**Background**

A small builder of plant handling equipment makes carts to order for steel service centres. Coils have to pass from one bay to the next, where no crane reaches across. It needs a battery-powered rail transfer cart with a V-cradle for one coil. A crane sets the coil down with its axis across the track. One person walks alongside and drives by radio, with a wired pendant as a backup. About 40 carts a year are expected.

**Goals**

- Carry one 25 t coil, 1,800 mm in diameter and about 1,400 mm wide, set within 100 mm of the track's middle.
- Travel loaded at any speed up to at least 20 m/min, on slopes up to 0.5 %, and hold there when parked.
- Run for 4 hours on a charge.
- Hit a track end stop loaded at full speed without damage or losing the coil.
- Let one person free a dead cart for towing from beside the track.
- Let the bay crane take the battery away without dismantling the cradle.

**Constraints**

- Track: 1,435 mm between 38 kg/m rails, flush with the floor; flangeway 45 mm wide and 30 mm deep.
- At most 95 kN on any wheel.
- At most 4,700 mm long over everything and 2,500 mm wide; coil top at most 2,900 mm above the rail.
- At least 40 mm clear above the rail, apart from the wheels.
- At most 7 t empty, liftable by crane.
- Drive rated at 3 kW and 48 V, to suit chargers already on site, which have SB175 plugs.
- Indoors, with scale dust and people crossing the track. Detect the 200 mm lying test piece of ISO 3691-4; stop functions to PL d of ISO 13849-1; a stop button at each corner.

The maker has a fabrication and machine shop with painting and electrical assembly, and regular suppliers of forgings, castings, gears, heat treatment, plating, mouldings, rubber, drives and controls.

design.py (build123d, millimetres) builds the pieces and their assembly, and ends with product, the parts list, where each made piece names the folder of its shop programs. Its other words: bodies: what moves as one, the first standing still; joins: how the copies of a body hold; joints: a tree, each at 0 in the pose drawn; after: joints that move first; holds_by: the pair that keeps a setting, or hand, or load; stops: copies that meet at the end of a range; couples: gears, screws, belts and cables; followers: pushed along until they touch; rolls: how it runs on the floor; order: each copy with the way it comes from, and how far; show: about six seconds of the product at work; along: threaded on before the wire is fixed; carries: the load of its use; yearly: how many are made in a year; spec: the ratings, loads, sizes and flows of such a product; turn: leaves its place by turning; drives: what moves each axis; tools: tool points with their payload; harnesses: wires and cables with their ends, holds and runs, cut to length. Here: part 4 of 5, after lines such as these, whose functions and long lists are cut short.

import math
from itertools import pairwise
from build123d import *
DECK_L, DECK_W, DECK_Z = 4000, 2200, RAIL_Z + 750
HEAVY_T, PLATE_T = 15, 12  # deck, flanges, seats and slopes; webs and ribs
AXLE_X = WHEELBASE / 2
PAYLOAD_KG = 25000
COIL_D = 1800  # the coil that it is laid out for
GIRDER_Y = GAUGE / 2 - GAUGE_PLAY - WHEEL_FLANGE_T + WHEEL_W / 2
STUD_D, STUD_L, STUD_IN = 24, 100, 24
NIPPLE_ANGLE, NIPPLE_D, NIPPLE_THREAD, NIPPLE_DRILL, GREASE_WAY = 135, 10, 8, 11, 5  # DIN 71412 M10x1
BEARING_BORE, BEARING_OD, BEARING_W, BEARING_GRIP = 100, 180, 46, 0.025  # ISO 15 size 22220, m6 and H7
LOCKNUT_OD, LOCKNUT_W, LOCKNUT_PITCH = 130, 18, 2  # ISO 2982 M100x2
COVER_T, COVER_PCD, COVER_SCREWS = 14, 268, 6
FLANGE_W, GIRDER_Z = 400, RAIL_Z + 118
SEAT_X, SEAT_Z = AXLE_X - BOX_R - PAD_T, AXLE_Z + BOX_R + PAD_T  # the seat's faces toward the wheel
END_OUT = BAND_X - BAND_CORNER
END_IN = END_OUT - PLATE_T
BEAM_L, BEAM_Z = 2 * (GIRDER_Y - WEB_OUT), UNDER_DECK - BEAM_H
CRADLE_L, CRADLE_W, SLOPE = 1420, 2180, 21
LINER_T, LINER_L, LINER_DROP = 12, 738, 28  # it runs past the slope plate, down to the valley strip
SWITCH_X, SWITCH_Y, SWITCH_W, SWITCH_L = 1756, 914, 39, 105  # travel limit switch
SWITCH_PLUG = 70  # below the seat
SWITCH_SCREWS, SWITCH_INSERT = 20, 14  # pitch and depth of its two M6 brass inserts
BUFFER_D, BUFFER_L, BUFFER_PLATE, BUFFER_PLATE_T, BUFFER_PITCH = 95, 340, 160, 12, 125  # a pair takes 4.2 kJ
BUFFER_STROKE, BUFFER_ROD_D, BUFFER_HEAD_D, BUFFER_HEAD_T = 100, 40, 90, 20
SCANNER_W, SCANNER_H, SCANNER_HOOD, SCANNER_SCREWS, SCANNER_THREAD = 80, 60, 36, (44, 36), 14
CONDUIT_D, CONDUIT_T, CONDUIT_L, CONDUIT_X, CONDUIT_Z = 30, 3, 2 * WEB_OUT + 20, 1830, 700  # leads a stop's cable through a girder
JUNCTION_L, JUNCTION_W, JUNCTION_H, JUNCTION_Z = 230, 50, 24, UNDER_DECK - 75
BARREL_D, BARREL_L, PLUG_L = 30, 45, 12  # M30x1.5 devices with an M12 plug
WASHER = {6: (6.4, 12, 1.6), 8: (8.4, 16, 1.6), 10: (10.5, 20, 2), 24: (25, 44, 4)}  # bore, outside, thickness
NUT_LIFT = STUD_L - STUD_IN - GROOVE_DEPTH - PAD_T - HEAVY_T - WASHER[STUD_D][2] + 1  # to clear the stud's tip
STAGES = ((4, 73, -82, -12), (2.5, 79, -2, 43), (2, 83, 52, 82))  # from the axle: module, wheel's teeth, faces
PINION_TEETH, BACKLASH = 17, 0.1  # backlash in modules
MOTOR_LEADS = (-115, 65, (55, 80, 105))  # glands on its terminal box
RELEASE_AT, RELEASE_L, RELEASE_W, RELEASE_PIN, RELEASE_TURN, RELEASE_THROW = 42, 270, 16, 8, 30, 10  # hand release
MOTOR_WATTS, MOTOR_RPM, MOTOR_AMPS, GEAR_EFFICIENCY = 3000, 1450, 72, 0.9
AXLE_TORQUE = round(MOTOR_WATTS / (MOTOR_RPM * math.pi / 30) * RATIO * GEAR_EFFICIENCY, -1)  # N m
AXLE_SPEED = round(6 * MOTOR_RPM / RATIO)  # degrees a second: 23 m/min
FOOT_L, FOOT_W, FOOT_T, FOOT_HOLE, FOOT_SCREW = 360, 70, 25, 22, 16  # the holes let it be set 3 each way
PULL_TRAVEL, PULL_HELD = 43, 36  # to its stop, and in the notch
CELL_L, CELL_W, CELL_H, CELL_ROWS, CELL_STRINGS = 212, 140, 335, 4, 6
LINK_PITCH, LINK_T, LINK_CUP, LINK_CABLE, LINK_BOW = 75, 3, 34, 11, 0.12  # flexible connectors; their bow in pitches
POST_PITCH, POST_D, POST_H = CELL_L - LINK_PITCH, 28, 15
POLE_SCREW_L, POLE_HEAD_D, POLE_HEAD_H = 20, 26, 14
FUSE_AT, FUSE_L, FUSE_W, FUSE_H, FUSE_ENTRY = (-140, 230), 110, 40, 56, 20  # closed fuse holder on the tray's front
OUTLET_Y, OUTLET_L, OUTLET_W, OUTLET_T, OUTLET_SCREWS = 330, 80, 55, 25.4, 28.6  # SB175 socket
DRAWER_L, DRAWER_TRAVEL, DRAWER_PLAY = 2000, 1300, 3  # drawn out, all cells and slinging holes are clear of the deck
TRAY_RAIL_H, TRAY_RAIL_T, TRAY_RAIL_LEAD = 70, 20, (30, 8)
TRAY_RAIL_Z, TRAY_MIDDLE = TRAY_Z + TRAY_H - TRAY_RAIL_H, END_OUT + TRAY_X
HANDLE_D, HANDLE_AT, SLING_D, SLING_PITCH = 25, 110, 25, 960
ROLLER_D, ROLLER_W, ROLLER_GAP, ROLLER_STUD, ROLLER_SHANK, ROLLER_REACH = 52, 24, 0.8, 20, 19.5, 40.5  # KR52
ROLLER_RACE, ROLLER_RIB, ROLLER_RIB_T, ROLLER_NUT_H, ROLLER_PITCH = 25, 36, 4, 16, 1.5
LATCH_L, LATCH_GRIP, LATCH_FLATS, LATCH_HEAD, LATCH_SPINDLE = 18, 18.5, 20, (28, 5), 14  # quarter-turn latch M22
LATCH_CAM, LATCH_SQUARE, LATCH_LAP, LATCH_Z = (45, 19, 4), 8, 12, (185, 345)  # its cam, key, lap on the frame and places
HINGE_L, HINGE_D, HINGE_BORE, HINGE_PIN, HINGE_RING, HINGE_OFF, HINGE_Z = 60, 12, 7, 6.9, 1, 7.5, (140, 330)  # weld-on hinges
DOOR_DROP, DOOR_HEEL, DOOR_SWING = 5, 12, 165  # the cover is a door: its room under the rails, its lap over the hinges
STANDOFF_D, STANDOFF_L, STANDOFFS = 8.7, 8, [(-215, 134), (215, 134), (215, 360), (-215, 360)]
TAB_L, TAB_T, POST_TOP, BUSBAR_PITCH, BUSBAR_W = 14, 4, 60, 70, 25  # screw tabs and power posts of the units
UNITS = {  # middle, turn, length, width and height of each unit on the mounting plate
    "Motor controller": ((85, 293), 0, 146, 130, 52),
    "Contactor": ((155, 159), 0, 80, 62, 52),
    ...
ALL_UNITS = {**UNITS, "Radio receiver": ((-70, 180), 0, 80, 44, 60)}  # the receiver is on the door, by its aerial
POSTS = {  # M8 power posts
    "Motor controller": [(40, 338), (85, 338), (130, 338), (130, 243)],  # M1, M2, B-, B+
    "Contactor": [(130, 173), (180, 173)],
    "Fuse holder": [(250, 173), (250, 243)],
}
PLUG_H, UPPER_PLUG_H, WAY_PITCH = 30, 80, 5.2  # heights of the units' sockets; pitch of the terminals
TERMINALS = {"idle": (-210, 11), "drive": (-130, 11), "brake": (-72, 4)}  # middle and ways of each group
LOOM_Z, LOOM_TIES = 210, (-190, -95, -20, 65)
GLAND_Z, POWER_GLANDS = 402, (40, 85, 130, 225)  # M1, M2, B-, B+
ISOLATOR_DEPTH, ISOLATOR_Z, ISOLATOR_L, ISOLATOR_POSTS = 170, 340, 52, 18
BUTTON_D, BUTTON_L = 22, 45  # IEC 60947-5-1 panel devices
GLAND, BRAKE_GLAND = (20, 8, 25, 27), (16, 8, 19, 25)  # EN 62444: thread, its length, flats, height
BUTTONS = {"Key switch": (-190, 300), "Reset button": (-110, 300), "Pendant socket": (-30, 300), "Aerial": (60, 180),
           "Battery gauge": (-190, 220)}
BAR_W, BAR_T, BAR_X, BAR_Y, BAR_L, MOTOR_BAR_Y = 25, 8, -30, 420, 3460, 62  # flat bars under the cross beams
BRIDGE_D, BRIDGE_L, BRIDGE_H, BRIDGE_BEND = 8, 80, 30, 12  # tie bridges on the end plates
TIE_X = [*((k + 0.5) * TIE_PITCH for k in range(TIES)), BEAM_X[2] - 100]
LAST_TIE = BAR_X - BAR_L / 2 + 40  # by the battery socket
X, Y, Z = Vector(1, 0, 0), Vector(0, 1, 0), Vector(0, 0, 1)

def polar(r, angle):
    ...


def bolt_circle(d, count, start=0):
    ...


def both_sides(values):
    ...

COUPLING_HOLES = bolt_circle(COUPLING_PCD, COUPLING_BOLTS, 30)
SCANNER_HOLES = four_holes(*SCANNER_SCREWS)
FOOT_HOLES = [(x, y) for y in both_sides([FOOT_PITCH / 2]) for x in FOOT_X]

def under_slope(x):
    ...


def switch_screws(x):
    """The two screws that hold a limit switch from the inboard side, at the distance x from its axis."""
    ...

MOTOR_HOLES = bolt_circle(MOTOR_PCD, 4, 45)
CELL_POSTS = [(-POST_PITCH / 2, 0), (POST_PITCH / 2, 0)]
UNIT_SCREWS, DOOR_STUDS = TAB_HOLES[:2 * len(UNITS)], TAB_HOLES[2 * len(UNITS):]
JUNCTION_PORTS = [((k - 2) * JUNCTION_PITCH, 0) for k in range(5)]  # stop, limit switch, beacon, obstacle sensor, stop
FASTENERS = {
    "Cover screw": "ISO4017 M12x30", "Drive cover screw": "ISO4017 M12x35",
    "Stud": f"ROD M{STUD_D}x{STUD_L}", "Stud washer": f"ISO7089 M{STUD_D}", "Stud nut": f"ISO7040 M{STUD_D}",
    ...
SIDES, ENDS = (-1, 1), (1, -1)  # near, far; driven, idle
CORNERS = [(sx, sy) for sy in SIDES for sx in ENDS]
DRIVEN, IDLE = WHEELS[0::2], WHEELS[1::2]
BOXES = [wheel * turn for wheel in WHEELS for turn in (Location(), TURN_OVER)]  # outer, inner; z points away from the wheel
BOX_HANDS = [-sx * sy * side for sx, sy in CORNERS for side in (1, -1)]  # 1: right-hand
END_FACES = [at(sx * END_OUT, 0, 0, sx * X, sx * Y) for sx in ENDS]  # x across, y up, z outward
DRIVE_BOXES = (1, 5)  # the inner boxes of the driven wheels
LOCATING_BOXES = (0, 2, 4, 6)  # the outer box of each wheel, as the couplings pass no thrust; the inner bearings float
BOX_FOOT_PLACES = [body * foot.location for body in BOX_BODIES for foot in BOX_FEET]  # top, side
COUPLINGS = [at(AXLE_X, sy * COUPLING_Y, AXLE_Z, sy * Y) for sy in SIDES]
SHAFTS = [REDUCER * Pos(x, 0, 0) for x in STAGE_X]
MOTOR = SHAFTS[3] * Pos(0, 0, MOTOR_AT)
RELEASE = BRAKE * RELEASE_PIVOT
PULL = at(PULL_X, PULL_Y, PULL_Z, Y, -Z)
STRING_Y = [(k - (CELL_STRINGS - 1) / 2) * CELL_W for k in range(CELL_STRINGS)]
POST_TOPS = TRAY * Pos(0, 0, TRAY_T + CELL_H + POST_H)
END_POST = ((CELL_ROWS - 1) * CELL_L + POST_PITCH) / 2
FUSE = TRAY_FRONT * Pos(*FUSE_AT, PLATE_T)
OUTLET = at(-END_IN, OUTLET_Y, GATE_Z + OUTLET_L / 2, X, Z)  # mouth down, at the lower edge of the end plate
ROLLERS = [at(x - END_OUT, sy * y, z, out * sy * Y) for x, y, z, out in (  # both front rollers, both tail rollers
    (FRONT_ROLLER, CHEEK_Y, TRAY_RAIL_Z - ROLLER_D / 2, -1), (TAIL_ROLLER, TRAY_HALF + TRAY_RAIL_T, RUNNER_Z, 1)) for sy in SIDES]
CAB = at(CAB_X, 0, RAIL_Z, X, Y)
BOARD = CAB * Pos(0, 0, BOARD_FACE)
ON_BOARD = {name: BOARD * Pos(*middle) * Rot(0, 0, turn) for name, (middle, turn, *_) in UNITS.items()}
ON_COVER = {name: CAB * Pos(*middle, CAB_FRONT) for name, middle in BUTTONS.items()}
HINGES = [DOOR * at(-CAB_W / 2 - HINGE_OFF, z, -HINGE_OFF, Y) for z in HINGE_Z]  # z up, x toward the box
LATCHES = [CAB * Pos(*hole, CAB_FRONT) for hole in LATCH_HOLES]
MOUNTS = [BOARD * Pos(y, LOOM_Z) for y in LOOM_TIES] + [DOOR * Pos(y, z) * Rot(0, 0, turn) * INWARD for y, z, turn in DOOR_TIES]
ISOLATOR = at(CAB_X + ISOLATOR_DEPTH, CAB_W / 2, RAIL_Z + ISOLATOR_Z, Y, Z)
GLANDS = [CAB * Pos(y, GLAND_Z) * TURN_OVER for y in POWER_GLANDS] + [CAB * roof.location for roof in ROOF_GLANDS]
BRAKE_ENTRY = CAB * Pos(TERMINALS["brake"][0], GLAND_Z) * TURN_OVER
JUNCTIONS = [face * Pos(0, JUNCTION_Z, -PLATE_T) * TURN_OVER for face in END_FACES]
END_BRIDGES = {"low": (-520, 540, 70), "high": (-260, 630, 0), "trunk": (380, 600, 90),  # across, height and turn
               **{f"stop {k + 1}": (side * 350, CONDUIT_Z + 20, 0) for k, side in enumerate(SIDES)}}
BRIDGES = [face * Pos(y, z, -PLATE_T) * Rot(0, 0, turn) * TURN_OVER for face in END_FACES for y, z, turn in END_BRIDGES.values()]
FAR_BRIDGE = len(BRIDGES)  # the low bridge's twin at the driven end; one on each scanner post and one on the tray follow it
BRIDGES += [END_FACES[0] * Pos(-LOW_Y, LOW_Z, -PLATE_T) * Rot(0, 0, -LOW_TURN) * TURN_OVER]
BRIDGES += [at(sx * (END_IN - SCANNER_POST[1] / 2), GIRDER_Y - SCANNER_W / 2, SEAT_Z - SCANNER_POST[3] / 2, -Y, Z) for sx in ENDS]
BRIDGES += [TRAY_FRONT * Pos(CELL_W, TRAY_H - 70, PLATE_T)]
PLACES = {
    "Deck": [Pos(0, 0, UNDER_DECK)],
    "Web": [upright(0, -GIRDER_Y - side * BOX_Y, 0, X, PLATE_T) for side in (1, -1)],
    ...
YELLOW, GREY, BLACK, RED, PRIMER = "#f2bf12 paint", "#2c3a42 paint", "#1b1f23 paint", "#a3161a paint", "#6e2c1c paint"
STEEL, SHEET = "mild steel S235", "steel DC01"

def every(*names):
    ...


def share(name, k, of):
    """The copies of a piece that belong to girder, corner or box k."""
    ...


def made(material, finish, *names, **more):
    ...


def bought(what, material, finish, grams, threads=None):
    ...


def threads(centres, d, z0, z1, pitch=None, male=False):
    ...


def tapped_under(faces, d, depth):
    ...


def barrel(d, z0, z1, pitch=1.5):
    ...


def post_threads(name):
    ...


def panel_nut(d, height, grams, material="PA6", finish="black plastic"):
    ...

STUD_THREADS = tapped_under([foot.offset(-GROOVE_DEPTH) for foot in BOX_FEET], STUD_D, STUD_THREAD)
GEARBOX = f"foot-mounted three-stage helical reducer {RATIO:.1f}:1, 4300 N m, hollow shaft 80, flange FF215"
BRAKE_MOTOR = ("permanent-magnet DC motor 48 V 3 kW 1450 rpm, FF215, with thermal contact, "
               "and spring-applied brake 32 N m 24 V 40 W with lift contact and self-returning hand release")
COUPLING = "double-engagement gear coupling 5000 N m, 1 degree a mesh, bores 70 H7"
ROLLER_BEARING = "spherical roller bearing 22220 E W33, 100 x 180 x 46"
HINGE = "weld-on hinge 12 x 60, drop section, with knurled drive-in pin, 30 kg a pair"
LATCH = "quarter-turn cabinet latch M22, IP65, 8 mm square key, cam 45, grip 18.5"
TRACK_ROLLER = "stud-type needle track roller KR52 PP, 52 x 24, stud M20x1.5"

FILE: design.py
BUFFER = f"hydraulic crane buffer, stroke {BUFFER_STROKE}, metered for 2.1 kJ at 0.39 m/s and at most 24 kN, spring return, rod wiper"
STOP = "emergency stop button 30 mm, twist release, 2 NC 24 V 4 A, M12 plug"
MASTER = "battery isolator switch 48 V 250 A with key"

PIECES = {
    **made(STEEL, YELLOW, "Deck", "Side band", "End band", "Cradle web", "Cradle wall", "Slope plate", "Switch socket", "Signal panel",
           "Tow lug", "Tray handle"),
    **made(STEEL, GREY, "Web", "Top flange", "Bottom flange", "Diaphragm", "Tail diaphragm", "Wheel seat", "Knee", "Rib", "Gusset",
           "Outrigger", "Stiffener", "Buffer rib", "Cradle beam", "Cross beam", "End plate", "Far web", "Reducer bed",
           "Tray runner", "Battery tray", "Tray front", "Tray back", "Box rail", "Cable bar", "Motor cable bar", "Tie bridge",
           "Gate plate", "Buffer pad", "Conduit", "Runner hanger", "Roller cheek", "Tray rail", "Tray lug", "Tray dog",
           "Scanner post", "Rod keeper"),
    **made(STEEL, PRIMER, "Top pad", "Side pad"),
    **made("cast iron", BLACK, "Blind cover", "Seal cover", "Drive cover"),
    **made(STEEL, BLACK, "Box frame", "Door rib"),
    **made(SHEET, BLACK, "Box shell", "Box near side", "Box far side", "Box cover"),
    **made(SHEET, "zinc steel", "Foot shim"),
    **made(STEEL, "zinc steel", "Pull rod"),
    **made("cast steel", BLACK, "Bearing box right", "Bearing box left", threads=STUD_THREADS),
    **made("alloy steel 42CrMo4", RED, "Wheel"),
    **made("alloy steel 42CrMo4", "steel", "Drive axle", "Idler axle", "Cross shaft", "Spacer"),
    **made("rubber NBR", "#c8c8cb rubber", "Liner", "Valley strip"),
    **made("foam", "black foam", "Box gasket"),
    **made("card", "#3a3a36 card", "Cover gasket"),
    **made("PP", "white plastic", "Cell bar", "Cell packer"),
    **made("copper", "tin", "Busbar"),
    **made("aluminium 5052-H32", "aluminium", "Mounting plate"),
    **{name: {"bought": size} for name, size in FASTENERS.items()},
    **{name: {"bought": FASTENERS[name], "finish": "blackened steel"} for name in ("Cover screw", "Drive cover screw")},
    **{name: {"bought": FASTENERS[name], "finish": GREY} for name in ("Stud", "Stud washer", "Stud nut")},
    "Liner screw": {"bought": FASTENERS["Liner screw"], "finish": "zinc steel"},
    "Standoff": {"bought": f"STANDOFF M6x{STANDOFF_L}"},
    "Bearing outer": bought(ROLLER_BEARING, "bearing steel 100Cr6", "steel", 1900),
    "Bearing inner": bought(ROLLER_BEARING, "bearing steel 100Cr6", "steel", 3000),
    "Locating ring": bought("locating ring FRB 12/180", "steel", "steel", 400),
    "Locknut": bought("self-locking shaft nut M100x2", "steel", "steel", 700, threads([(0, 0)], BEARING_BORE, 0, LOCKNUT_W, LOCKNUT_PITCH)),
    "Wheel seal": bought("rotary shaft seal 125 x 150 x 12, type A, nbr", "rubber", "black rubber", 130),
    "Drive seal": bought("rotary shaft seal 90 x 110 x 12, type A, nbr", "rubber", "black rubber", 83),
    "Grease nipple": bought("grease nipple M10x1, DIN 71412 C, 90 degrees", "zinc steel", "zinc steel", 14, barrel(NIPPLE_D, 0, -5.5, 1)),
    "Wheel key": bought("parallel key DIN6885 A 28 x 16 x 100, steel C45", "steel C45", "steel", 330),
    "Reducer key": bought("parallel key DIN6885 A 22 x 14 x 160, steel C45", "steel C45", "steel", 375),
    "Coupling key": bought("parallel key DIN6885 A 20 x 12 x 80, steel C45", "steel C45", "steel", 143),
    "Circlip": {**bought("shaft circlip DIN 471 80 x 2.5, groove 76.5 x 2.65", "spring steel", "blackened steel", 30), "flexible": True},
    "Coupling hub": bought(COUPLING, "steel C45", "blackened steel", 4400),
    "Coupling sleeve": bought(COUPLING, "steel C45", "blackened steel", 7300),
    "Reducer case": bought(GEARBOX, "cast iron", "#27405c paint", 50000),
    "Reducer lid": bought(GEARBOX, "cast iron", "#27405c paint", 64000),
    "Reducer flange": bought(GEARBOX, "cast iron", "#27405c paint", 10000, threads(MOTOR_HOLES, 12, 0, -20)),
    "Output gear": bought(GEARBOX, "case-hardening steel 16MnCr5", "steel", 30000),
    "Slow countershaft": bought(GEARBOX, "case-hardening steel 16MnCr5", "steel", 14000),
    "Fast countershaft": bought(GEARBOX, "case-hardening steel 16MnCr5", "steel", 6600),
    "Input pinion": bought(GEARBOX, "case-hardening steel 16MnCr5", "steel", 2000),
    "Output bearing": bought(GEARBOX, "bearing steel 100Cr6", "steel", 1450),
    "Slow bearing": bought(GEARBOX, "bearing steel 100Cr6", "steel", 460),
    "Fast bearing": bought(GEARBOX, "bearing steel 100Cr6", "steel", 460),
    "Pinion tail bearing": bought(GEARBOX, "bearing steel 100Cr6", "steel", 230),
    "Pinion neck bearing": bought(GEARBOX, "bearing steel 100Cr6", "steel", 410),
    "Reducer seal": bought(GEARBOX, "rubber", "black rubber", 120),
    "Motor stator": bought(BRAKE_MOTOR, "steel", "#27405c paint", 30000),
    "Motor rotor": bought(BRAKE_MOTOR, "steel", "copper", 19000),
    "Motor bearing": bought(BRAKE_MOTOR, "bearing steel 100Cr6", "steel", 200),
    "Brake disc": bought(BRAKE_MOTOR, "steel", "blackened steel", 415),
    "Brake plate": bought(BRAKE_MOTOR, "steel", "steel", 957),
    "Brake magnet": bought(BRAKE_MOTOR, "steel", "zinc steel", 2830),
    "Release lever": bought(BRAKE_MOTOR, "steel", "zinc steel", 315),
    "Motor fan": bought(BRAKE_MOTOR, "PA6", "black plastic", 80),
    "Fan cowl": bought(BRAKE_MOTOR, "steel", "#27405c paint", 850),
    "Foot washer": bought("hardened washer DIN6340 M16, 17 x 45 x 6", "steel C45", "blackened steel", 64),
    "Pull washer": bought("large or penny washer ISO7093 M12, 37 x 3, zinc steel", "mild steel", "zinc steel", 22.2),
    "Pull pin": bought("slotted spring pin ISO 8752 4 x 30, heavy duty, 11.24 kN", "spring steel", "blackened steel", 1.77),
    "Hinge knuckle": bought(HINGE, STEEL, BLACK, 19),
    "Hinge ring": bought(HINGE, "brass", "brass", 0.6),
    "Hinge pin": bought(HINGE, STEEL, "zinc steel", 21),
    "Latch housing": bought(LATCH, "zinc", "chrome", 35, barrel(BUTTON_D, 0, -LATCH_L)),
    "Latch spindle": bought(LATCH, "zinc", "chrome", 22),
    "Latch cam": bought(LATCH, "steel", "zinc steel", 31),
    "Latch nut": panel_nut(BUTTON_D, 5, 10, "steel", "zinc steel"),
    "Door stud": {"bought": "STUD M5x16"},
    "Buffer plate": bought(BUFFER, "steel", BLACK, 2350),
    "Buffer": bought(BUFFER, "steel", BLACK, 12000),
    "Cell": bought("valve-regulated lead-acid traction cell 2 V 250 Ah", "PP", "#d9d6cc plastic", 21000,
                   threads(CELL_POSTS, 10, CELL_H + POST_H, CELL_H + POST_H - 22)),
    "Cell link": bought(f"insulated flexible cell connector 35 mm2 x {LINK_PITCH}", "copper", "black plastic", 60),
    "String link": bought(f"insulated flexible cell connector 35 mm2 x {CELL_W}", "copper", "black plastic", 85),
    "Cell screw": bought(f"battery pole screw M10x{POLE_SCREW_L} with insulated head", "steel", "black plastic", 24,
                         barrel(10, 0, -POLE_SCREW_L)),
    "Battery fuse": bought("finger-safe fuse holder with NH000 fuse, 80 V 100 A", "PA6", "grey plastic", 280),
    "Roller stud": bought(TRACK_ROLLER, "bearing steel 100Cr6", "steel", 210,
                          barrel(ROLLER_STUD, -ROLLER_SHANK, -ROLLER_REACH, ROLLER_PITCH)),
    "Track roller": bought(TRACK_ROLLER, "bearing steel 100Cr6", "steel", 250),
    "Roller nut": panel_nut(ROLLER_STUD, ROLLER_NUT_H, 58, "steel", "zinc steel"),
    "Tray washer": bought("hardened washer DIN6340 M12, 13 x 35 x 5", "steel C45", "blackened steel", 33),
    "Battery socket": bought("battery connector SB175, 48 V 175 A", "PC", "#2459a8 plastic", 190),
    "Motor controller": bought("four-quadrant DC motor controller 48 V 200 A with precharge, contactor and brake drivers, speed input, "
                               "safety-rated enable and low-voltage cut-out", "aluminium", "black plastic", 1700,
                               post_threads("Motor controller")),
    "Contactor": bought("DC contactor 48 V 150 A, coil 24 V 12 W, NC mirror contact", "PA6", "grey plastic", 650,
                        post_threads("Contactor")),
    "Fuse holder": bought("fuse holder 80 V with 80 A main fuse and 5 A control fuse", "PA6", "black plastic", 200,
                          post_threads("Fuse holder")),
    "Safety relay": bought("configurable safety relay 24 V 5 W, PL e, 20 inputs, 4 test pulses, 4 safe outputs of 2 A",
                           "PC", "yellow plastic", 300),
    "Radio receiver": bought("radio control receiver 24 V 3 W with two stop relays, start relay, proportional speed output "
                             "and pendant input", "ABS", "#e08a1e plastic", 220),
    "Converter": bought("DC-DC converter 48 V to 24 V 100 W, common negative, current limited", "aluminium", "aluminium", 380),
    "Brake relay": bought("relay module 24 V 6 A with varistor", "PA6", "#2f8a4c plastic", 70),
    "Terminal rail": bought("terminal blocks, 26 ways 2.5 mm2, on DIN rail", "PA6", "grey plastic", 300),
    "Tie mount": bought("self-adhesive cable tie mount 20 x 20", "PA6", "white plastic", 1),
    "Isolator": bought(MASTER, "PA6", "black plastic", 300, barrel(BUTTON_D, 0, 14)
                       + threads([(-ISOLATOR_POSTS, 0), (ISOLATOR_POSTS, 0)], 8, -ISOLATOR_L, 18 - ISOLATOR_L)),
    "Isolator key": bought(MASTER, "PA6", "red plastic", 15),
    "Key switch": bought("panel key switch 22 mm, maintained, 1 NO 48 V 5 A", "PA6", "chrome", 70, barrel(BUTTON_D, 0, -BUTTON_L)),
    "Reset button": bought("push button 22 mm, momentary, 1 NO 24 V 4 A", "PA6", "#2459a8 plastic", 35, barrel(BUTTON_D, 0, -BUTTON_L)),
    "Pendant socket": bought("panel socket 22 mm, 10 pins, 60 V 4 A", "PA6", "chrome", 35,
                             barrel(BUTTON_D, 0, -BUTTON_L) + barrel(18, 4, 16, 1)),
    "Bridge plug": bought("bridging plug, 10 pins, 60 V 4 A", "PA6", "chrome", 20, threads([(0, 0)], 18, 6, 16, 1)),
    "Battery gauge": bought("battery charge indicator 22 mm, 48 V 0.5 W", "PC", "black plastic", 30, barrel(BUTTON_D, 0, -BUTTON_L)),
    "Aerial": bought("puck aerial 433 MHz with SMA lead", "ABS", "black plastic", 60, barrel(BUTTON_D, 0, -BUTTON_L / 3)),
    "Stop button": bought(STOP, "PA6", "yellow plastic", 90, barrel(BARREL_D, 0, -BARREL_L)),
    "Stop mushroom": bought(STOP, "PA6", "red plastic", 14),
    "Beacon": bought("LED flashing warning lamp with sounder 24 V 2 W, M12 plug", "PC", "#ff5a14 plastic", 90,
                     barrel(BARREL_D, 0, -BARREL_L)),
    "Obstacle sensor": bought("safety laser scanner, PL d, 180 degrees, field 3 m, 24 V 4 W, two OSSD outputs, M12 plug",
                              "aluminium", "black plastic", 700, threads(SCANNER_HOLES, 5, 0, SCANNER_THREAD)),
    "Limit switch": bought("bistable magnetic travel limit switch, 60 mm range, 2 NC 24 V 1 A, M12 plug", "PBT-GF30", "#d9a010 plastic",
                           220, tapped_under(switch_screws(SWITCH_W / 2), 6, SWITCH_INSERT)),
    "Junction box": bought("junction box, 5 M12 sockets, 24 V 4 A, with trunk lead", "PBT-GF30", "black plastic", 300),
    **{name: bought("cable gland M20 x 1.5, cable 7 to 13 mm, nylon, IP68", "PA6", "grey plastic", 13, barrel(GLAND[0], 0, -GLAND[1]))
       for name in ("Gland", "Power gland")},
    "Brake gland": {"bought": f"GLAND M{BRAKE_GLAND[0]}", "finish": "grey plastic"},
    "Gland nut": panel_nut(GLAND[0], 3, 4.5, "brass", "nickel"),
    "Brake gland nut": panel_nut(BRAKE_GLAND[0], 2.8, 2.5, "brass", "nickel"),
    "Button nut": panel_nut(BUTTON_D, 6, 2),
    "Barrel nut": panel_nut(BARREL_D, 6, 3),
}

REDUCER_PARTS = every(*[name for name, piece in PIECES.items() if piece.get("bought") == GEARBOX])
MOTOR_PARTS = every(*[name for name, piece in PIECES.items() if piece.get("bought") == BRAKE_MOTOR])
AXLES = ["Drive axle-1", "Idler axle-1", "Drive axle-2", "Idler axle-2"]  # by corner
END_PLATES = every("End plate", "Gate plate")
WEBS = every("Web"), every("Far web")  # by girder: outer, inner
FIXED_KNUCKLES, DOOR_KNUCKLES = share("Hinge knuckle", 0, 2), share("Hinge knuckle", 1, 2)
BOARD_MOUNTS, DOOR_MOUNTS = every("Tie mount")[:len(LOOM_TIES)], every("Tie mount")[len(LOOM_TIES):]
POST_BRIDGES = every("Tie bridge")[FAR_BRIDGE + 1:-1]
BOX_NAMES = [f"Bearing box {'right' if hand > 0 else 'left'}-{BOX_HANDS[:k + 1].count(hand)}" for k, hand in enumerate(BOX_HANDS)]


def turning(c):
    """What turns with the wheel at corner c."""
    return [AXLES[c], *(copy for name in ("Wheel", "Wheel key", "Spacer", "Bearing inner", "Locknut") for copy in share(name, c, 4))]


# ================================================================ joins
def joined(how, these, those):
    return [[a, b, how] for a in these for b in those]


def in_pairs(how, these, those):
    return [[a, b, how] for a, b in zip(these, those)]


def all_joins():
    """The frame has MAG fillet welds, the control box tight TIG seams."""
    # Studs, and screws in tapped holes that carry no current, are set with thread-locker, which no join names
    joins, beams = [], every("Cross beam", "Cradle beam")
    for g in range(2):
        outer, inner = webs = WEBS[g]
        ribs = share("Rib", g, 2) + share("Gusset", g, 2) + share("Outrigger", g, 2)
        inside = share("Diaphragm", g, 2) + share("Tail diaphragm", g, 2)
        joins += joined("weld", webs, inside + share("Top flange", g, 2) + share("Bottom flange", g, 2) + share("Wheel seat", g, 2))
        joins += joined("weld", inside, share("Top flange", g, 2))
        joins += joined("weld", ribs, [outer, f"Side band-{g + 1}", "Deck-1"])
        joins += joined("weld", share("Wheel seat", g, 2) + share("Knee", g, 2) + share("Rib", g, 2), share("Bottom flange", g, 2))
        joins += joined("weld", share("Stiffener", g, 2), [outer]) + in_pairs("weld", share("Stiffener", g, 2), ribs)
        joins += joined("weld", beams, [inner]) + joined("weld", END_PLATES + share("Buffer rib", g, 2) + share("Conduit", g, 2), webs)
        joins += joined("weld", share("Runner hanger", g, 2) + share("Roller cheek", g, 2) + END_PLATES[1:], share("Tray runner", g, 2))
        joins += in_pairs("weld", share("Runner hanger", g, 2), ["Cradle beam-1", "Cross beam-2", "Cross beam-1"])
        on_rail = every("Battery tray", "Tray handle") + share("Tray lug", g, 2) + share("Tray dog", g, 2)
        joins += joined("weld", on_rail, share("Tray rail", g, 2))
    for c in range(4):
        on_seat = [copy for name in ("Top pad", "Side pad", "Knee", "Gusset", "Stiffener") for copy in share(name, c, 4)]
        joins += joined("weld", on_seat + [END_PLATES[c % 2]], share("Wheel seat", c, 4))
        joins += joined("press", share("Wheel", c, 4) + share("Bearing inner", c, 4), [AXLES[c]])
    for e in range(2):
        joins += joined("weld", share("Cradle web", e, 2) + share("Cradle wall", e, 2), ["Deck-1", f"Slope plate-{e + 1}"])
        joins += joined("weld", share("Cradle web", e, 2)[::len(share("Cradle web", e, 2)) - 1], share("Cradle wall", e, 2))
        on_end = [copy for name in ("End band", "Buffer pad", "Tow lug", "Scanner post") for copy in share(name, e, 2)]
        joins += joined("weld", on_end + every("Tie bridge")[e * len(END_BRIDGES):][:len(END_BRIDGES)], [END_PLATES[e]])
    joins += joined("weld", beams + END_PLATES + every("Top flange", "Side band", "End band", "Slope plate"), ["Deck-1"])
    joins += joined("weld", every("End band"), every("Side band"))
    joins += joined("weld", every("Cable bar"), beams) + joined("weld", every("Tie bridge")[-1:], every("Tray front"))
    joins += joined("weld", every("Reducer bed", "Motor cable bar"), beams[2:4])
    joins += in_pairs("weld", ["Rod keeper-1", f"Tie bridge-{FAR_BRIDGE + 1}"], ["Far web-1", "End plate-1"])
    joins += in_pairs("weld", share("Wheel seat", 1, 2) + POST_BRIDGES, 2 * every("Scanner post"))
    joins += joined("weld", every("Box rail"), [beams[3], "End plate-1"])
    joins += in_pairs("weld", every("Switch socket"), ["Wheel seat-1", "Wheel seat-4"])
    joins += joined("weld", every("Tray front", "Tray back"), every("Battery tray"))
    joins += joined("rests", every("Cell packer")[::2], every("Battery tray"))  # the other two lie under the cell bars
    joins += joined("weld", every("Box near side", "Box far side"), every("Box shell", "Box frame"))
    joins += joined("weld", every("Box shell") + FIXED_KNUCKLES, every("Box frame"))
    joins += joined("weld", every("Door rib") + DOOR_KNUCKLES, every("Box cover"))
    joins += in_pairs("glue", every("Liner", "Valley strip", "Box gasket"), every("Slope plate", "Deck", "Box frame"))
    joins += in_pairs("weld", every("Buffer"), every("Buffer plate"))
    joins += joined("glue", BOARD_MOUNTS, every("Mounting plate")) + joined("glue", DOOR_MOUNTS, every("Box cover"))
    joins += in_pairs("press", every("Wheel seal", "Drive seal"), every("Seal cover", "Drive cover"))
    joins += in_pairs("press", every("Coupling hub"), ["Cross shaft-1", "Drive axle-1", "Cross shaft-1", "Drive axle-2"])
    # Standoffs and door studs are self-clinching, their heads not drawn
    joins += joined("press", every("Standoff"), every("Box shell")) + joined("press", every("Door stud"), every("Box cover"))
    return joins + in_pairs("press", every("Pull pin", "Hinge pin"), every("Pull rod") + DOOR_KNUCKLES)


# ================================================================ order of assembly
def put(names, way=None, travel=60):
    return {"put": names, **({"from": [round(v, 4) for v in way], "travel": travel} if way is not None else {})}


def led(names, *moves):
    """A step whose way in has several straight moves, listed from the place outward."""
    return {"put": names, "path": [[round(v, 3) for v in move] for move in moves]}


def way_out(place):
    return place.z_axis.direction


def girder_group(g):
    out, corners = SIDES[g] * Y, (2 * g, 2 * g + 1)
    outer, inner = WEBS[g]
    return {"group": f"girder {g + 1}", "steps": [
        put(share("Top flange", g, 2)),
        put(share("Diaphragm", g, 2) + share("Tail diaphragm", g, 2), -Z),
        put([outer], out), put([inner], -out), put(share("Conduit", g, 2), out, 400),
        put(share("Buffer rib", g, 2), -Z, 100),
        put(share("Bottom flange", g, 2), -Z),
        put(share("Wheel seat", g, 2), -Z, 400),
        put(share("Knee", g, 2), -Z, 100),
        # The pads are only tacked here; they are welded once the frame is whole and the wheels are lined up on them
        put(share("Top pad", g, 2) + share("Switch socket", g, 2), -Z, 400),
        *[put(share("Side pad", c, 4), CORNERS[c][0] * X, 900) for c in corners],
        put(share("Rib", g, 2) + share("Gusset", g, 2) + share("Outrigger", g, 2), out, 100),
        put(share("Stiffener", g, 2), out, 250)]}


def frame_steps():
    return [
        girder_group(0), put(["@girder 1"]), put(every("Cross beam", "Cradle beam"), Y, 100),
        girder_group(1), put(["@girder 2"], Y, 100),
        *[put([END_PLATES[e]], sx * X) for e, sx in enumerate(ENDS)],
        *[put(share("Buffer pad", e, 2) + share("Tow lug", e, 2), sx * X) for e, sx in enumerate(ENDS)],
        put(every("Tie bridge")[:FAR_BRIDGE + 1], Z, 300), put(["Deck-1"], Z), put(["Rod keeper-1"], Y, 250),
        *[put(share("Side band", g, 2), sy * Y, 100) for g, sy in enumerate(SIDES)],
        *[put(share("End band", e, 2), sx * X) for e, sx in enumerate(ENDS)],
        put(every("Reducer bed", "Scanner post"), -Z, 500), put(POST_BRIDGES, -Z, 400),
        put(every("Runner hanger", "Box rail"), -Z, 500), put(every("Tray runner"), -Z, 500),
        put(every("Roller cheek"), -Z, 400), put(every("Cable bar", "Motor cable bar"), -Z, 500),
        put(every("Cradle web"), Z), put(every("Slope plate"), Z, 300),
        *[put(share("Cradle wall", e, 2), sx * X, 100) for e, sx in enumerate(ENDS)]]


def box_steps(k):
    """Box k is built up, pressed on its axle by the inner ring, locked with an axial socket, greased and closed."""
    out, screws = way_out(BOXES[k]), every("Cover screw")
    rings = share("Locating ring", LOCATING_BOXES.index(k), len(LOCATING_BOXES)) if k in LOCATING_BOXES else []
    build = [
        put([BOX_NAMES[k]]),
        *[put([f"Stud-{j + 1}"], way_out(BOX_FOOT_PLACES[j])) for j in (2 * k, 2 * k + 1)],
        put([f"Grease nipple-{k + 1}"], way_out(PLACES["Grease nipple"][k])),
        put([f"Cover gasket-{k + 1}"], -out), put([f"Seal cover-{k + 1}"], -out),
        put(screws[COVER_SCREWS * k:COVER_SCREWS * (k + 1)], -out),
        put([f"Wheel seal-{k + 1}"], out, 120), *[put([ring], out, 120) for ring in rings[:1]],
        put([f"Bearing outer-{k + 1}", f"Bearing inner-{k + 1}"], out, 120)]
    steps = [{"group": f"box {k + 1}", "steps": build}, put([f"@box {k + 1}"], out, 300), put([f"Locknut-{k + 1}"], out, 200),
             *[put([ring], out) for ring in rings[1:]], put([f"Cover gasket-{len(BOXES) + k + 1}"], out, 200)]
    if k in DRIVE_BOXES:
        j = DRIVE_BOXES.index(k)
        return steps + [{"group": f"drive cover {j + 1}", "steps": [put([f"Drive cover-{j + 1}"]), put([f"Drive seal-{j + 1}"], -out)]},
                        put([f"@drive cover {j + 1}"], out, 200), put(share("Drive cover screw", j, 2), out)]
    j = k - sum(k > other for other in DRIVE_BOXES)
    return steps + [put([f"Blind cover-{j + 1}"], out), put(screws[COVER_SCREWS * (len(BOXES) + j):][:COVER_SCREWS], out)]


def coupling_side(k):
    return [f"Coupling hub-{k + 1}", f"Coupling sleeve-{k + 1}"]


def wheel_group(c):
    (sx, sy), g = CORNERS[c], c // 2
    steps = [put([AXLES[c]]), put(share("Wheel key", c, 4), sx * X), put(share("Wheel", c, 4), sy * Y, 300),
             put(share("Spacer", c, 4), sy * Y, 200), *box_steps(2 * c), *box_steps(2 * c + 1)]
    if sx > 0:
        steps += [put([f"Coupling key-{g + 1}"], X, 250), put(coupling_side(2 * g + 1), -sy * Y, 150)]
    return {"group": f"wheel {c + 1}", "steps": steps}


def running_gear_steps():
    wheelset = [
        put(["Cross shaft-1"]), put(["Reducer key-1"], X), put(REDUCER_PARTS, -Y, 500), put(["Circlip-1"], -Y, 150),
        put(["Coupling key-3", "Coupling key-4"], X, 250)]
    for g, sy in enumerate(SIDES):
        wheelset += [put(coupling_side(2 * g), sy * Y, 150), wheel_group(2 * g), put([f"@wheel {2 * g + 1}"], sy * Y)]
        for bolt, nut, hole in zip(share("Coupling bolt", g, 2), share("Coupling nut", g, 2), COUPLING_HOLES):
            outward = (COUPLINGS[g] * Pos(*hole)).position - COUPLINGS[g].position
            wheelset += [led([bolt], 72 * sy * Y, 4 * outward), led([nut], -30 * sy * Y, 4 * outward)]
    wheelset += [put(MOTOR_PARTS, Y, 70), put(every("Motor screw"), Y)]
    steps = [{"group": "driven wheelset", "steps": wheelset}, put(["@driven wheelset"], -Z, 600)]
    for c in (1, 3):
        steps += [wheel_group(c), put([f"@wheel {c + 1}"], -Z, 600)]
    for j, foot in enumerate(BOX_FOOT_PLACES):  # upper nuts go in through their windows, lower ones from below
        out = way_out(BOXES[j // 2])
        aside = [-150 * Z] if j % 2 else [50 * out, 30 * Z, 180 * out, 30 * CORNERS[j // 4][0] * X, -600 * Z] if j % 4 else [300 * out]
        steps += [led([f"{name}-{j + 1}"], lift * way_out(foot), *aside)
                  for name, lift in (("Stud washer", NUT_LIFT + WASHER[STUD_D][2]), ("Stud nut", NUT_LIFT))]
    steps += [led([shim], math.copysign(FOOT_W, -y) * Y, math.copysign(80, -x) * X, -500 * Z)
              for shim, (x, y) in zip(every("Foot shim"), FOOT_HOLES)]
    return steps + [put(every("Foot washer"), -Z), put(every("Foot screw"), -Z),
                    put(["Pull rod-1"], Y, 750), put(["Pull pin-1"], -Z), put(["Pull washer-1"], -Y), put(["Pull nut-1"], -Y)]

def battery_steps():
    rollers = [[put([f"Roller stud-{k + 1}", f"Track roller-{k + 1}"], way_out(place)), put([f"Roller nut-{k + 1}"], -way_out(place))]
               for k, place in enumerate(ROLLERS)]
    return [*rollers[0], *rollers[1],
            {"group": "battery", "steps": [
                put(["Battery tray-1"]), put(every("Tray front", "Tray back"), Z, 400), put(every("Tie bridge")[-1:], -X),
                *[put(share(name, g, 2), sy * Y) for name in ("Tray rail", "Tray dog") for g, sy in enumerate(SIDES)],
                put(["Tray handle-1"], Z), put(every("Tray lug"), -X), *rollers[2], *rollers[3],
                put(["Battery fuse-1"], -X, 400), put(every("Unit screw")[-2:], -X, 400),
                *[put([cell], Z, 400) for cell in every("Cell")], put(every("Cell packer"), Z, 400),
                put(every("Cell bar"), Z), put(every("Cell bar washer"), Z), put(every("Cell bar screw"), Z),
                put(every("Cell link", "String link"), Z), put(every("Cell screw"), Z)]},
            put(["@battery"], -X, DRAWER_L + 100), put(every("Tray washer"), -X), put(every("Tray bolt"), -X),
            put(every("Catch bolt"), -Z, 400),
            *[led(share("Catch nut", g, 2), 22 * Z, 50 * sy * Y, -500 * Z) for g, sy in enumerate(SIDES)]]


def electrics_steps():
    screws, small = every("Panel screw"), every("Unit screw")
    box = [
        put(["Box shell-1"]), put(every("Box near side", "Box far side"), X, 300), put(["Box frame-1"], X), put(FIXED_KNUCKLES, -Y),
        put(every("Standoff"), -X), put(every("Power gland", "Brake gland"), -X), put(every("Gland"), Z),
        led(every("Gland nut")[:4] + ["Brake gland nut-1"], 20 * X, -40 * Z, 300 * X), put(every("Gland nut")[4:], -Z),
        {"group": "mounting plate", "steps": [
            put(["Mounting plate-1"]), put(every(*UNITS) + BOARD_MOUNTS, X), put(small[:len(UNIT_SCREWS)], X, 100),
            put(every("Busbar"), X), put(every("Post screw")[:-2], X)]},
        put(["@mounting plate"], X, 300), put(every("Plate screw"), X, 300),
        put(["Isolator-1"], -Y), put(["Button nut-1"], Y), put(["Isolator key-1"], Y), put(every("Post screw")[-2:], -Y),
        put(["Box gasket-1"], X)]
    door = [
        put(["Box cover-1"]), put(every("Door rib") + DOOR_KNUCKLES, -X), put(every("Door stud"), X),
        put(every(*BUTTONS, "Latch housing", "Latch spindle"), X), put(every("Button nut")[1:] + every("Latch nut"), -X),
        put(every("Latch cam", "Radio receiver") + DOOR_MOUNTS, -X), put(every("Receiver nut"), -X, 80)]
    steps = [put(every("Limit switch"), -Z),
             *[led(every(name), 60 * X, -600 * Z) for name in ("Battery socket", "Socket washer", "Socket screw")]]
    for e, sx in enumerate(ENDS):
        steps += [
            put(share("Switch screw", e, 2), sx * Y),
            {"group": f"signal panel {e + 1}", "steps": [
                put(share("Signal panel", e, 2)), put(share("Beacon", e, 2), sx * X, 80), put([f"Barrel nut-{e + 1}"], -sx * X, 80)]},
            put(share("Obstacle sensor", e, 2), sx * X, 80), put(share("Scanner screw", e, 2), -sx * X),
            put(share("Stop button", e, 2) + share("Stop mushroom", e, 2), sx * X, 80),
            led(share("Barrel nut", e + 1, 3), -90 * sx * X, -750 * Z),
            put([f"@signal panel {e + 1}"], sx * X, 100), put(screws[4 * e:4 + 4 * e], sx * X),
            *[led(names, -90 * sx * X, -750 * Z) for names in (share("Junction box", e, 2), screws[8 + 2 * e:10 + 2 * e])],
            put(share("Buffer plate", e, 2) + share("Buffer", e, 2), sx * X), put(share("Buffer screw", e, 2), sx * X, BUFFER_L + 20)]
    return steps + [{"group": "control box", "steps": box}, put(["@control box"], -Z, 500),
                    put(every("Hanger washer"), -Z), put(every("Box bolt"), -Z),
                    *[led(share("Hanger nut", g, 2), 20 * Z, 50 * sy * Y, -500 * Z) for g, sy in enumerate(SIDES)],
                    put(every("Hinge ring"), X), {"group": "box cover", "steps": door}, led(["@box cover"], -(LATCH_LAP + 1) * Y, 150 * X),
                    led(every("Hinge pin"), (HINGE_L + 2) * Z, -60 * Y, -450 * Z), put(["Bridge plug-1"], X)]


# ================================================================ wiring
def spot(place, x=0, y=0, z=0):
    return [round(v, 2) for v in (place * Pos(x, y, z)).position]


def way(place, direction):
    return [round(v, 4) for v in (place * Pos(direction)).position - place.position]


def end(on, by, place, point, out, row=None, **more):
    """A wire's end on a copy; point, out and row are in the coordinates of place."""
    return {"on": on, "by": by, "at": spot(place, *point), "out": way(place, out), **({"row": way(place, row)} if row else {}), **more}


def on_post(name, k, out):
    return end(f"{name}-1", "ring M8", BOARD, (*POSTS[name][k], POST_TOP), out, Z)


def on_isolator(side):
    return end("Isolator-1", "ring M8", ISOLATOR, (side * ISOLATOR_POSTS, 0, -ISOLATOR_L), -Y, -Z)


def on_terminals(group, side):
    """Field cables enter at the top (side 1), the box's own loom at the bottom."""
    (_, z), _, _, width, _ = UNITS["Terminal rail"]
    (y, ways), mouth = TERMINALS[group], z + side * width / 2
    pins = {str(k + 1): spot(BOARD, y + (k - (ways - 1) / 2) * WAY_PITCH, mouth, PLUG_H) for k in range(ways)}
    return end("Terminal rail-1", "ferrule", BOARD, (y, mouth, PLUG_H), side * Y, X, pins=pins)


def on_header(name, ways, tier=PLUG_H):
    return end(f"{name}-1", f"pluggable 5.08 {ways}", PLACES[name][0], (0, ALL_UNITS[name][3] / 2, tier), Y, X, keyed="coding pins")


def in_gland(name, place):
    return {"by": name, "at": spot(place, 0, 0, 9), "along": way(place, Z)}


def under_bar(name, x, y, drop):
    return {"tie": name, "at": [x, y, BEAM_Z - BAR_T - drop], "along": [1, 0, 0]}


def on_bridge(k, turn=90):
    """A cable lies over the bridge's bar; a second one (turn 0) lies beside it."""
    across, up = polar(9, turn)
    return {"tie": f"Tie bridge-{k + 1}", "at": spot(BRIDGES[k], 0, across, BRIDGE_H + up), "along": way(BRIDGES[k], X)}


def on_end_plate(e, name, turn=90):
    return on_bridge(e * len(END_BRIDGES) + list(END_BRIDGES).index(name), turn)


def along_bar(name, places, y, drop):
    """Ties along a cable bar, and the run through them."""
    ties = {f"t{k}": under_bar(name, x, y, drop) for k, x in enumerate(places)}
    return ties, ["t0", *(item for k, (a, b) in enumerate(zip(places, places[1:])) for item in (b - a, f"t{k + 1}"))]


def on_battery_fuse(side):
    return end("Battery fuse-1", "ferrule", FUSE, (side * (FUSE_L / 2 - FUSE_ENTRY), 0, PLUG_H), side * X)


def pole_lead():  # the eyes on both end poles are moulded over, as those of the cell links are; they are drawn bare
    return {"name": "Pole lead", "after": "Cell screw-1",
            "ends": {"plus": end("Cell screw-42", "ring M10", POST_TOPS, (-END_POST, STRING_Y[-1], 0), -X, Z), "fuse": on_battery_fuse(-1)},
            "runs": [["plus", 275, "fuse"]],
            "wires": [["B+ unfused", "plus.1", "fuse.1", "35 mm2 red", MOTOR_AMPS]]}


def battery_leads():
    """The plug's tail is too short to reach the floor, and goes out with the tray."""
    handle = [HANDLE_AT - END_OUT, OUTLET_Y - 100, TRAY_RAIL_Z + (TRAY_RAIL_H - HANDLE_D) / 2 - 12]
    return {"name": "Battery leads", "after": "Cell screw-1",
            "ends": {"minus": end("Cell screw-1", "ring M10", POST_TOPS, (-END_POST, STRING_Y[0], 0), -X, Z), "fuse": on_battery_fuse(1),
                     "plug": end("Battery socket-1", "SB175", OUTLET, (-OUTLET_L / 2, 0, OUTLET_T / 2), -X, Y, after="Tray bolt-1")},
            "holds": {"front": on_bridge(len(BRIDGES) - 1), "handle": {"tie": "Tray handle-1", "at": handle, "along": [-1, 1, 0]}},
            "runs": [["minus", 285, "front", 435, "handle"], ["fuse", 340, "handle"], {"via": ["handle", 230, "plug"], "cover": "sleeve"}],
            "wires": [["B-", "minus.1", "plug.1", "35 mm2 black", MOTOR_AMPS], ["B+", "fuse.1", "plug.2", "35 mm2 red", MOTOR_AMPS]]}


def supply_harness():
    ties, run = along_bar("Cable bar-2", [LAST_TIE, *both_sides(TIE_X)[:-1]], BAR_Y, 12)
    return {"name": "Supply", "after": "Hanger nut-4",
            "ends": {"socket": end("Battery socket-1", "lead", OUTLET, (OUTLET_L / 2, 0, OUTLET_T / 2), X, Y, pitch=24),
                     "minus": {**on_post("Motor controller", 2, Y), "fitted_in_place": True},
                     "plus": {**on_isolator(1), "fitted_in_place": True}},
            "holds": {**ties, "fork": {"at": spot(CAB, 200, GLAND_Z + 10, -150), "along": [1, -0.5, 0]},
                      "g-": in_gland("Power gland-3", GLANDS[2]), "g+": in_gland("Power gland-4", GLANDS[3])},
            "runs": [{"via": ["socket", 330, *run, 295, "fork"], "cover": "sleeve"},
                     ["fork", 170, "g-", 118, "minus"], ["fork", 155, "g+", 185, "plus"]],
            "wires": [["B-", "socket.1", "minus.1", "35 mm2 black", MOTOR_AMPS], ["B+", "socket.2", "plus.1", "35 mm2 red", MOTOR_AMPS]]}


def fuse_lead():
    return {"name": "Fuse lead", "after": "Post screw-10",
            "ends": {"isolator": on_isolator(-1), "fuse": on_post("Fuse holder", 1, Y)},
            "runs": [["isolator", 120, "fuse"]],
            "wires": [["B+ switched", "isolator.1", "fuse.1", "35 mm2 red", MOTOR_AMPS]]}


def motor_harness():
    x, y, leads = MOTOR_LEADS
    brake, m1, m2 = (end("Motor stator-1", "lead", MOTOR, (x, y, z), Y, X) for z in leads)
    return {"name": "Motor", "after": "Hanger nut-4",
            "ends": {"brake": brake, "m1": m1, "m2": m2, "xc": on_terminals("brake", 1),
                     "c1": {**on_post("Motor controller", 0, Y), "fitted_in_place": True},
                     "c2": {**on_post("Motor controller", 1, Y), "fitted_in_place": True}},
            "holds": {"t0": under_bar("Motor cable bar-1", AXLE_X - 130, MOTOR_BAR_Y, 12),
                      "t1": under_bar("Motor cable bar-1", AXLE_X + 150, MOTOR_BAR_Y, 12),
                      "g1": in_gland("Power gland-1", GLANDS[0]), "g2": in_gland("Power gland-2", GLANDS[1]),
                      "gb": in_gland("Brake gland-1", BRAKE_ENTRY)},
            "runs": [["m1", 260, "t0"], ["m2", 270, "t0"], ["brake", 255, "t0"], {"via": ["t0", 290, "t1"], "cover": "sleeve"},
                     ["t1", 245, "g1", 118, "c1"], ["t1", 245, "g2", 118, "c2"], ["t1", 285, "gb", 100, "xc"]],
            "wires": [["M1", "m1.1", "c1.1", "35 mm2 orange", MOTOR_AMPS], ["M2", "m2.1", "c2.1", "35 mm2 black", MOTOR_AMPS]],
            "cables": [{"kind": "4x1 cable", "d": 7.2, "from": "brake", "to": "xc",
                        "cores": [["BRAKE", "1", "1", "brown", 1.7], ["0V", "2", "2", "blue", 1.7],
                                  ["COOL", "3", "3", "black", 0.02], ["LIFTED", "4", "4", "grey", 0.02]]}]}


RETURNS = [("STOP A", "white"), ("STOP B", "green"), ("LIMIT A", "red"), ("LIMIT B", "black"), ("FIELD A", "violet"),
           ("FIELD B", "orange")]  # from each end: both channels of its stop buttons, its limit switch and its scanner


def box_loom():
    """Each net is one chain of wires from pin to pin; two wires on one terminal share a twin ferrule. A loop passes the door's hinge.

    contactor   1-2 coil, 3-4 mirror contact
    relay       1-2 coil, 3-4 contact
    converter   1-2 in, 3-4 out
    controller  1 minus, 2 forward, 3 reverse, 4 brake driver, 5 key feed and precharge, 6 speed 0 to 5 V, 7 enable,
                8 contactor driver, 9 warning output (fed from 7), 10 motor's thermal contact, 11 brake's lift contact
    field       the safety relay's lower plug: 1-2 test pulses, 3 to 8 the driven end's returns, 9 to 14 the idle end's
    logic       its upper plug: 1-2 supply, 3-4 test pulses, 5-6 their returns, 7 reset, 8 forward, 9 reverse, 10 mirror contact;
                safe outputs 11 contactor, 12 enable, 13 brake
    radio       1-2 supply, 3-4 and 5-6 stop relays, 7 start, 8 forward, 9 reverse, 10 speed, 11 to 14 the pendant's commands
    pendant     1-2 and 3-4 stop button, 5-6 supply, 7 start, 8 forward, 9 reverse, 10 speed
    """
    power = [("+48V", "red", 2, "fuse.1 key.1"),
             ("KEY", "red", 2, "gauge.1 key.2 converter.1 controller.5"),
             ("B-", "black", 2, "controller.1 converter.2 gauge.2"),
             ("+24V", "brown", 3.2, "contactor.3 converter.3 logic.1 xa.1 xb.1 reset.1 radio.1 pendant.5"),
             ("0V", "blue", 1.8, "xc.2 converter.4 logic.2 xa.2 xb.2 radio.2 pendant.6"),
             ("BRAKE feed", "orange", 1.8, "relay.3 logic.13 relay.1"),
             ("BRAKE", "grey", 1.7, "relay.4 xc.1")]
    signals = [("COIL feed", "orange", 0.5, "logic.11 contactor.1"), ("MAIN", "violet", 0.5, "contactor.2 controller.8"),
               ("ENABLE", "orange", 0.2, "logic.12 controller.7"), ("OPEN", "black", 0.01, "contactor.4 logic.10"),
               ("RELEASE", "violet", 0.05, "relay.2 controller.4"),
               ("WARN", "grey", 0.2, "controller.9 xa.3 xb.3"),
               ("TEST A", "yellow", 0.02, "field.1 xa.4 xb.4"), ("TEST B", "pink", 0.02, "field.2 xa.5 xb.5"),
               *[(f"{net}{e + 1}", colour, 0.01, f"{rail}.{6 + k} field.{3 + e * len(RETURNS) + k}")
                 for e, rail in enumerate(("xa", "xb")) for k, (net, colour) in enumerate(RETURNS)],
               ("TEST C", "yellow", 0.01, "logic.3 pendant.1"), ("TEST D", "pink", 0.01, "logic.4 pendant.3"),
               ("PENDANT C", "yellow", 0.01, "pendant.2 radio.3"), ("PENDANT D", "pink", 0.01, "pendant.4 radio.5"),
               ("STOP C", "yellow", 0.01, "radio.4 logic.5"), ("STOP D", "pink", 0.01, "radio.6 logic.6"),
               ("RESET", "violet", 0.01, "reset.2 radio.7 logic.7"),
               ("FWD", "white", 0.02, "radio.8 logic.8 controller.2"), ("REV", "green", 0.02, "radio.9 logic.9 controller.3"),
               ("SPEED", "pink", 0.01, "radio.10 controller.6"),
               ("COOL", "black", 0.02, "xc.3 controller.10"), ("LIFTED", "grey", 0.02, "xc.4 controller.11"),
               ("START pendant", "orange", 0.02, "pendant.7 radio.11"), ("FWD pendant", "white", 0.02, "pendant.8 radio.12"),
               ("REV pendant", "green", 0.02, "pendant.9 radio.13"), ("SPEED pendant", "pink", 0.01, "pendant.10 radio.14")]
    wires = [[net, a, b, f"{size} mm2 {colour}", amps] for size, nets in ((0.75, power), (0.5, signals))
             for net, colour, amps, pins in nets for a, b in pairwise(pins.split())]
    on_cover = {short: end(f"{name}-1", "ferrule", ON_COVER[name], (0, 0, -BUTTON_L), -Z, X, pitch=7)
                for short, name in (("key", "Key switch"), ("reset", "Reset button"), ("gauge", "Battery gauge"))}
    socket = ON_COVER["Pendant socket"]
    on_cover["pendant"] = end("Pendant socket-1", "solder", socket, (0, 0, -BUTTON_L), -Z, X,
                              pins={str(k + 1): spot(socket, *pin, -BUTTON_L) for k, pin in enumerate(bolt_circle(14, 10))})
    at_side = {short: end(f"{name}-1", by, ON_BOARD[name], (-UNITS[name][2] / 2, 0, PLUG_H), -X, Y)
               for short, name, by in (("controller", "Motor controller", "Mini-Fit 2x6"), ("contactor", "Contactor", "Mini-Fit 2x2"))}
    return {"name": "Box loom", "after": "Post screw-10",
            "ends": {"xa": on_terminals("drive", -1), "xb": on_terminals("idle", -1), "xc": on_terminals("brake", -1),
                     "radio": on_header("Radio receiver", 14), "converter": on_header("Converter", 4), "relay": on_header("Brake relay", 4),
                     "field": on_header("Safety relay", 14), "logic": on_header("Safety relay", 14, UPPER_PLUG_H),
                     "fuse": end("Fuse holder-1", "ferrule", ON_BOARD["Fuse holder"], (0, UNITS["Fuse holder"][3] / 2, 15), Y),
                     **at_side, **on_cover},
            "holds": {f"t{k}": {"tie": f"Tie mount-{k + 1}", "at": spot(mount, 0, 0, height), "along": way(mount, X)}
                      for k, (mount, height) in enumerate(zip(MOUNTS, (14, 14, 12, 10, 12, 12, 11)))},
            "runs": [["t0", 100, "t1", 80, "t2", 90, "t3"], ["t0", 90, "xb"], ["t1", 110, "field"], ["t1", 140, "logic"], ["t1", 95, "xa"],
                     ["t1", 70, "converter"], ["t2", 105, "xc"], ["t2", 70, "relay"], ["t2", 110, "controller"],
                     ["t3", 80, "contactor"], ["t3", 175, "fuse"],
                     {"via": ["t0", 440, spot(BOARD, -255, 190, 50), spot(BOARD, -235, 135, 150), "t4"], "cover": "spiral"},
                     ["t4", 125, "t5", 85, "t6"], ["t5", 130, "key"], ["t5", 130, "gauge"], ["t5", 130, "reset"],
                     ["t6", 140, "pendant"], ["t6", 110, "radio"]],
            "wires": wires}


def aerial_lead():
    return {"name": "Aerial lead", "after": "Receiver nut-2",
            "ends": {"radio": end("Radio receiver-1", "SMA", PLACES["Radio receiver"][0], (0, 0, ALL_UNITS["Radio receiver"][4]), Z),
                     "aerial": end("Aerial-1", "SMA", ON_COVER["Aerial"], (0, 0, -BUTTON_L / 3), -Z)},
            "runs": [["radio", 220, "aerial"]],
            "cables": [{"kind": "coax RG174", "d": 2.8, "from": "radio", "to": "aerial"}]}


def trunk_cable(e):
    """From the junction box at one end to the terminal rail. Its bridge lies clear of the control box, where a hand gets at it."""
    cores = [("+24V", "brown", 0.2), ("0V", "blue", 0.3), ("WARN", "grey", 0.1), ("TEST A", "yellow", 0.01), ("TEST B", "pink", 0.01),
             *[(f"{net}{e + 1}", colour, 0.01) for net, colour in RETURNS]]
    if e:
        ties, run = along_bar("Cable bar-1", both_sides(TIE_X), -BAR_Y, 9)
        runs = [["bridge", 465, [-1850, -400, BEAM_Z], [-1760, -BAR_Y, BEAM_Z - 25], run[0]], {"via": run, "cover": "conduit 12"},
                [run[-1], 610, spot(CAB, -BAR_Y, 465, 50), spot(CAB, -350, 550, 100), spot(CAB, -235, 550, 55), "gland"]]
    else:
        ties, runs = {}, [["bridge", 725, spot(CAB, 320, 500, 200), spot(CAB, 150, 470, 120), spot(CAB, -70, 560, 55), "gland"]]
    return {"name": f"Trunk {e + 1}", "after": "Hanger nut-4",
            "ends": {"junction": end(f"Junction box-{e + 1}", "lead", JUNCTIONS[e], (JUNCTION_L / 2 - 16, 0, 17), X),
                     "rail": on_terminals(("drive", "idle")[e], 1)},
            "holds": {**ties, "bridge": on_end_plate(e, "trunk"), "gland": in_gland(f"Gland-{e + 1}", GLANDS[4 + e])},
            "runs": [["junction", 340, spot(JUNCTIONS[e], 330, 0, 35), "bridge"], *runs, ["gland", 115, "rail"]],
            "cables": [{"kind": "12x0.5 cable", "d": 8.9, "from": "junction", "to": "rail",
                        "cores": [[net, str(k + 1), str(k + 1), colour, amps] for k, (net, colour, amps) in enumerate(cores)]}]}


def cordsets(e):
    """Ready-made M12 leads from each device at one end to its junction box."""
    rear = (0, 0, -BARREL_L - PLUG_L)
    edge = GIRDER_Y - FLANGE_W / 2 - 20  # the leads keep off the wheel seat's cut edge
    past_seat = [[ENDS[e] * (END_IN - depth), side * edge, SEAT_Z - 25] for depth, side in ((80, SIDES[e]), (35, 1))]
    devices = [("Limit switch", e, (SWITCH_W / 2 + PLUG_L, 0, SWITCH_PLUG), X, 0.02, [530, past_seat[0], "low", 310, "high", 280]),
               ("Beacon", e, rear, -Z, 0.1, [200]),
               ("Obstacle sensor", e, (0, 0, -PLUG_L), -Z, 0.2, [175, "post", 350, past_seat[1], "far low", (280, 310)[e], "far high", 380])]
    holds = {**{hold: on_end_plate(e, hold) for hold in END_BRIDGES}, "post": on_bridge(FAR_BRIDGE + 1 + e),
             "far low": on_end_plate(e, "low", 0) if e else on_bridge(FAR_BRIDGE),
             "far high": on_end_plate(e, "high" if e else "stop 2", 0)}
    for k, side in enumerate(SIDES):
        mouths = [spot(END_FACES[e], side * (GIRDER_Y + s * CONDUIT_L / 2), CONDUIT_Z, CONDUIT_X - END_OUT) for s in (1, -1)]
        devices.insert(k * len(devices), ("Stop button", 2 * e + k, rear, -Z, 0.02, [715, *mouths, f"stop {k + 1}", 340]))
    return [{"name": f"{name} lead {copy + 1}", "after": "Buffer screw-16",
             "ends": {"device": end(f"{name}-{copy + 1}", "M12 4", PLACES[name][copy], point, out, keyed="numbered sleeves"),
                      "junction": end(f"Junction box-{e + 1}", "M12 4", JUNCTIONS[e], (*port, JUNCTION_H + PLUG_L), Z,
                                      keyed="numbered sleeves")},
             "holds": {hold: holds[hold] for hold in holds if hold in run},
             "runs": [["device", *run, "junction"]],
             "cables": [{"kind": "4x0.34 sensor cable", "d": 5.2, "from": "device", "to": "junction", "amps": amps}]}
            for port, (name, copy, point, out, amps, run) in zip(JUNCTION_PORTS, devices)]


# ================================================================ the product
def hinge(name, place):
    return {"name": name, "type": "hinge", "on": "frame", "moves": name, "at": list(place.position), "axis": [0, 1, 0]}


TRAIN = {"driven wheelset": "Output gear-1", "slow countershaft": "Slow countershaft-1",
         "fast countershaft": "Fast countershaft-1", "motor rotor": "Input pinion-1"}
LATCH_TURNS = {"lower latch": 90, "upper latch": -90}
COIL_Z = DECK_Z + under_slope(0) + (HEAVY_T + LINER_T + COIL_D / 2) / math.cos(math.radians(SLOPE))

product = {
    "name": "25 t rail transfer cart with V-cradle",
    "yearly": 40,
    "pieces": PIECES,
    "bodies": {
        "frame": ["Deck-1"],
        "driven wheelset": turning(0) + turning(2) + every("Cross shaft", "Coupling hub", "Coupling sleeve", "Coupling key",
                                                           "Coupling bolt", "Coupling nut", "Reducer key", "Circlip", "Output gear"),
        "near idler": turning(1),
        "far idler": turning(3),
        "slow countershaft": every("Slow countershaft"),
        "fast countershaft": every("Fast countershaft"),
        "motor rotor": every("Input pinion", "Motor rotor", "Brake disc", "Motor fan"),
        "hand release": every("Release lever"),
        "pull rod": every("Pull rod", "Pull washer", "Pull nut", "Pull pin"),
        "box door": every("Box cover", "Door rib", "Hinge pin", "Latch housing", "Latch nut", "Door stud", "Receiver nut", "Radio receiver",
                          "Bridge plug", *BUTTONS) + every("Button nut")[1:] + DOOR_KNUCKLES + DOOR_MOUNTS,
        **{name: [f"Latch spindle-{k + 1}", f"Latch cam-{k + 1}"] for k, name in enumerate(LATCH_TURNS)},
    },
    "joins": all_joins(),
    "joints": [*map(hinge, TRAIN, SHAFTS), hinge("near idler", IDLE[0]), hinge("far idler", IDLE[1]),
               {**hinge("hand release", RELEASE), "axis": way(RELEASE, -Y), "range": [0, RELEASE_THROW]},
               {**hinge("pull rod", PULL), "type": "turn-slide", "range": {"slide": [0, PULL_TRAVEL], "turn": [-90, 0]},
                "after": {"pull rod.slide": PULL_TRAVEL}, "holds_by": ["Pull rod-1", "Rod keeper-1"]},
               {**hinge("box door", HINGES[0]), "axis": [0, 0, -1], "range": [0, DOOR_SWING], "after": LATCH_TURNS,
                "holds_by": ["Latch cam-1", "Box frame-1"]},
               *[{**hinge(name, LATCHES[k]), "on": "box door", "axis": [1, 0, 0], "range": sorted([0, turn]),
                  "holds_by": [f"Latch spindle-{k + 1}", f"Latch housing-{k + 1}"]} for k, (name, turn) in enumerate(LATCH_TURNS.items())]],
    "stops": [{"joint": "pull rod.slide", "at": 0, "between": ["Pull rod-1", "Rod keeper-1"]},
              {"joint": "pull rod.slide", "at": PULL_TRAVEL, "between": ["Pull pin-1", "Far web-2"]}],
    "followers": [{"joint": "hand release", "between": ["Release lever-1", "Pull washer-1"], "toward": -1}],
    "couples": [{"follows": fast, "drive": slow, "ratio": -stage[1] / PINION_TEETH, "between": [TRAIN[fast], TRAIN[slow]]}
                for slow, fast, stage in zip(TRAIN, list(TRAIN)[1:], STAGES)],
    "rolls": {"along": [1, 0, 0], "driven_by": "driven wheelset",
              "wheels": [["driven wheelset", "Wheel-1", "Wheel-3"], ["near idler", "Wheel-2"], ["far idler", "Wheel-4"]]},
    "drives": [{"joint": "driven wheelset", "by": ["Motor stator-1", "Motor rotor-1"],
                "rated": AXLE_TORQUE, "peak": 2 * AXLE_TORQUE, "speed": AXLE_SPEED, "brake": True}],
    "tools": [{"on": "Liner-1", "at": [0, 0, round(COIL_Z)], "payload_kg": PAYLOAD_KG}],  # the middle of the coil
    "carries": [{"on": every("Liner"), "newtons": round(9.81 * PAYLOAD_KG)}],
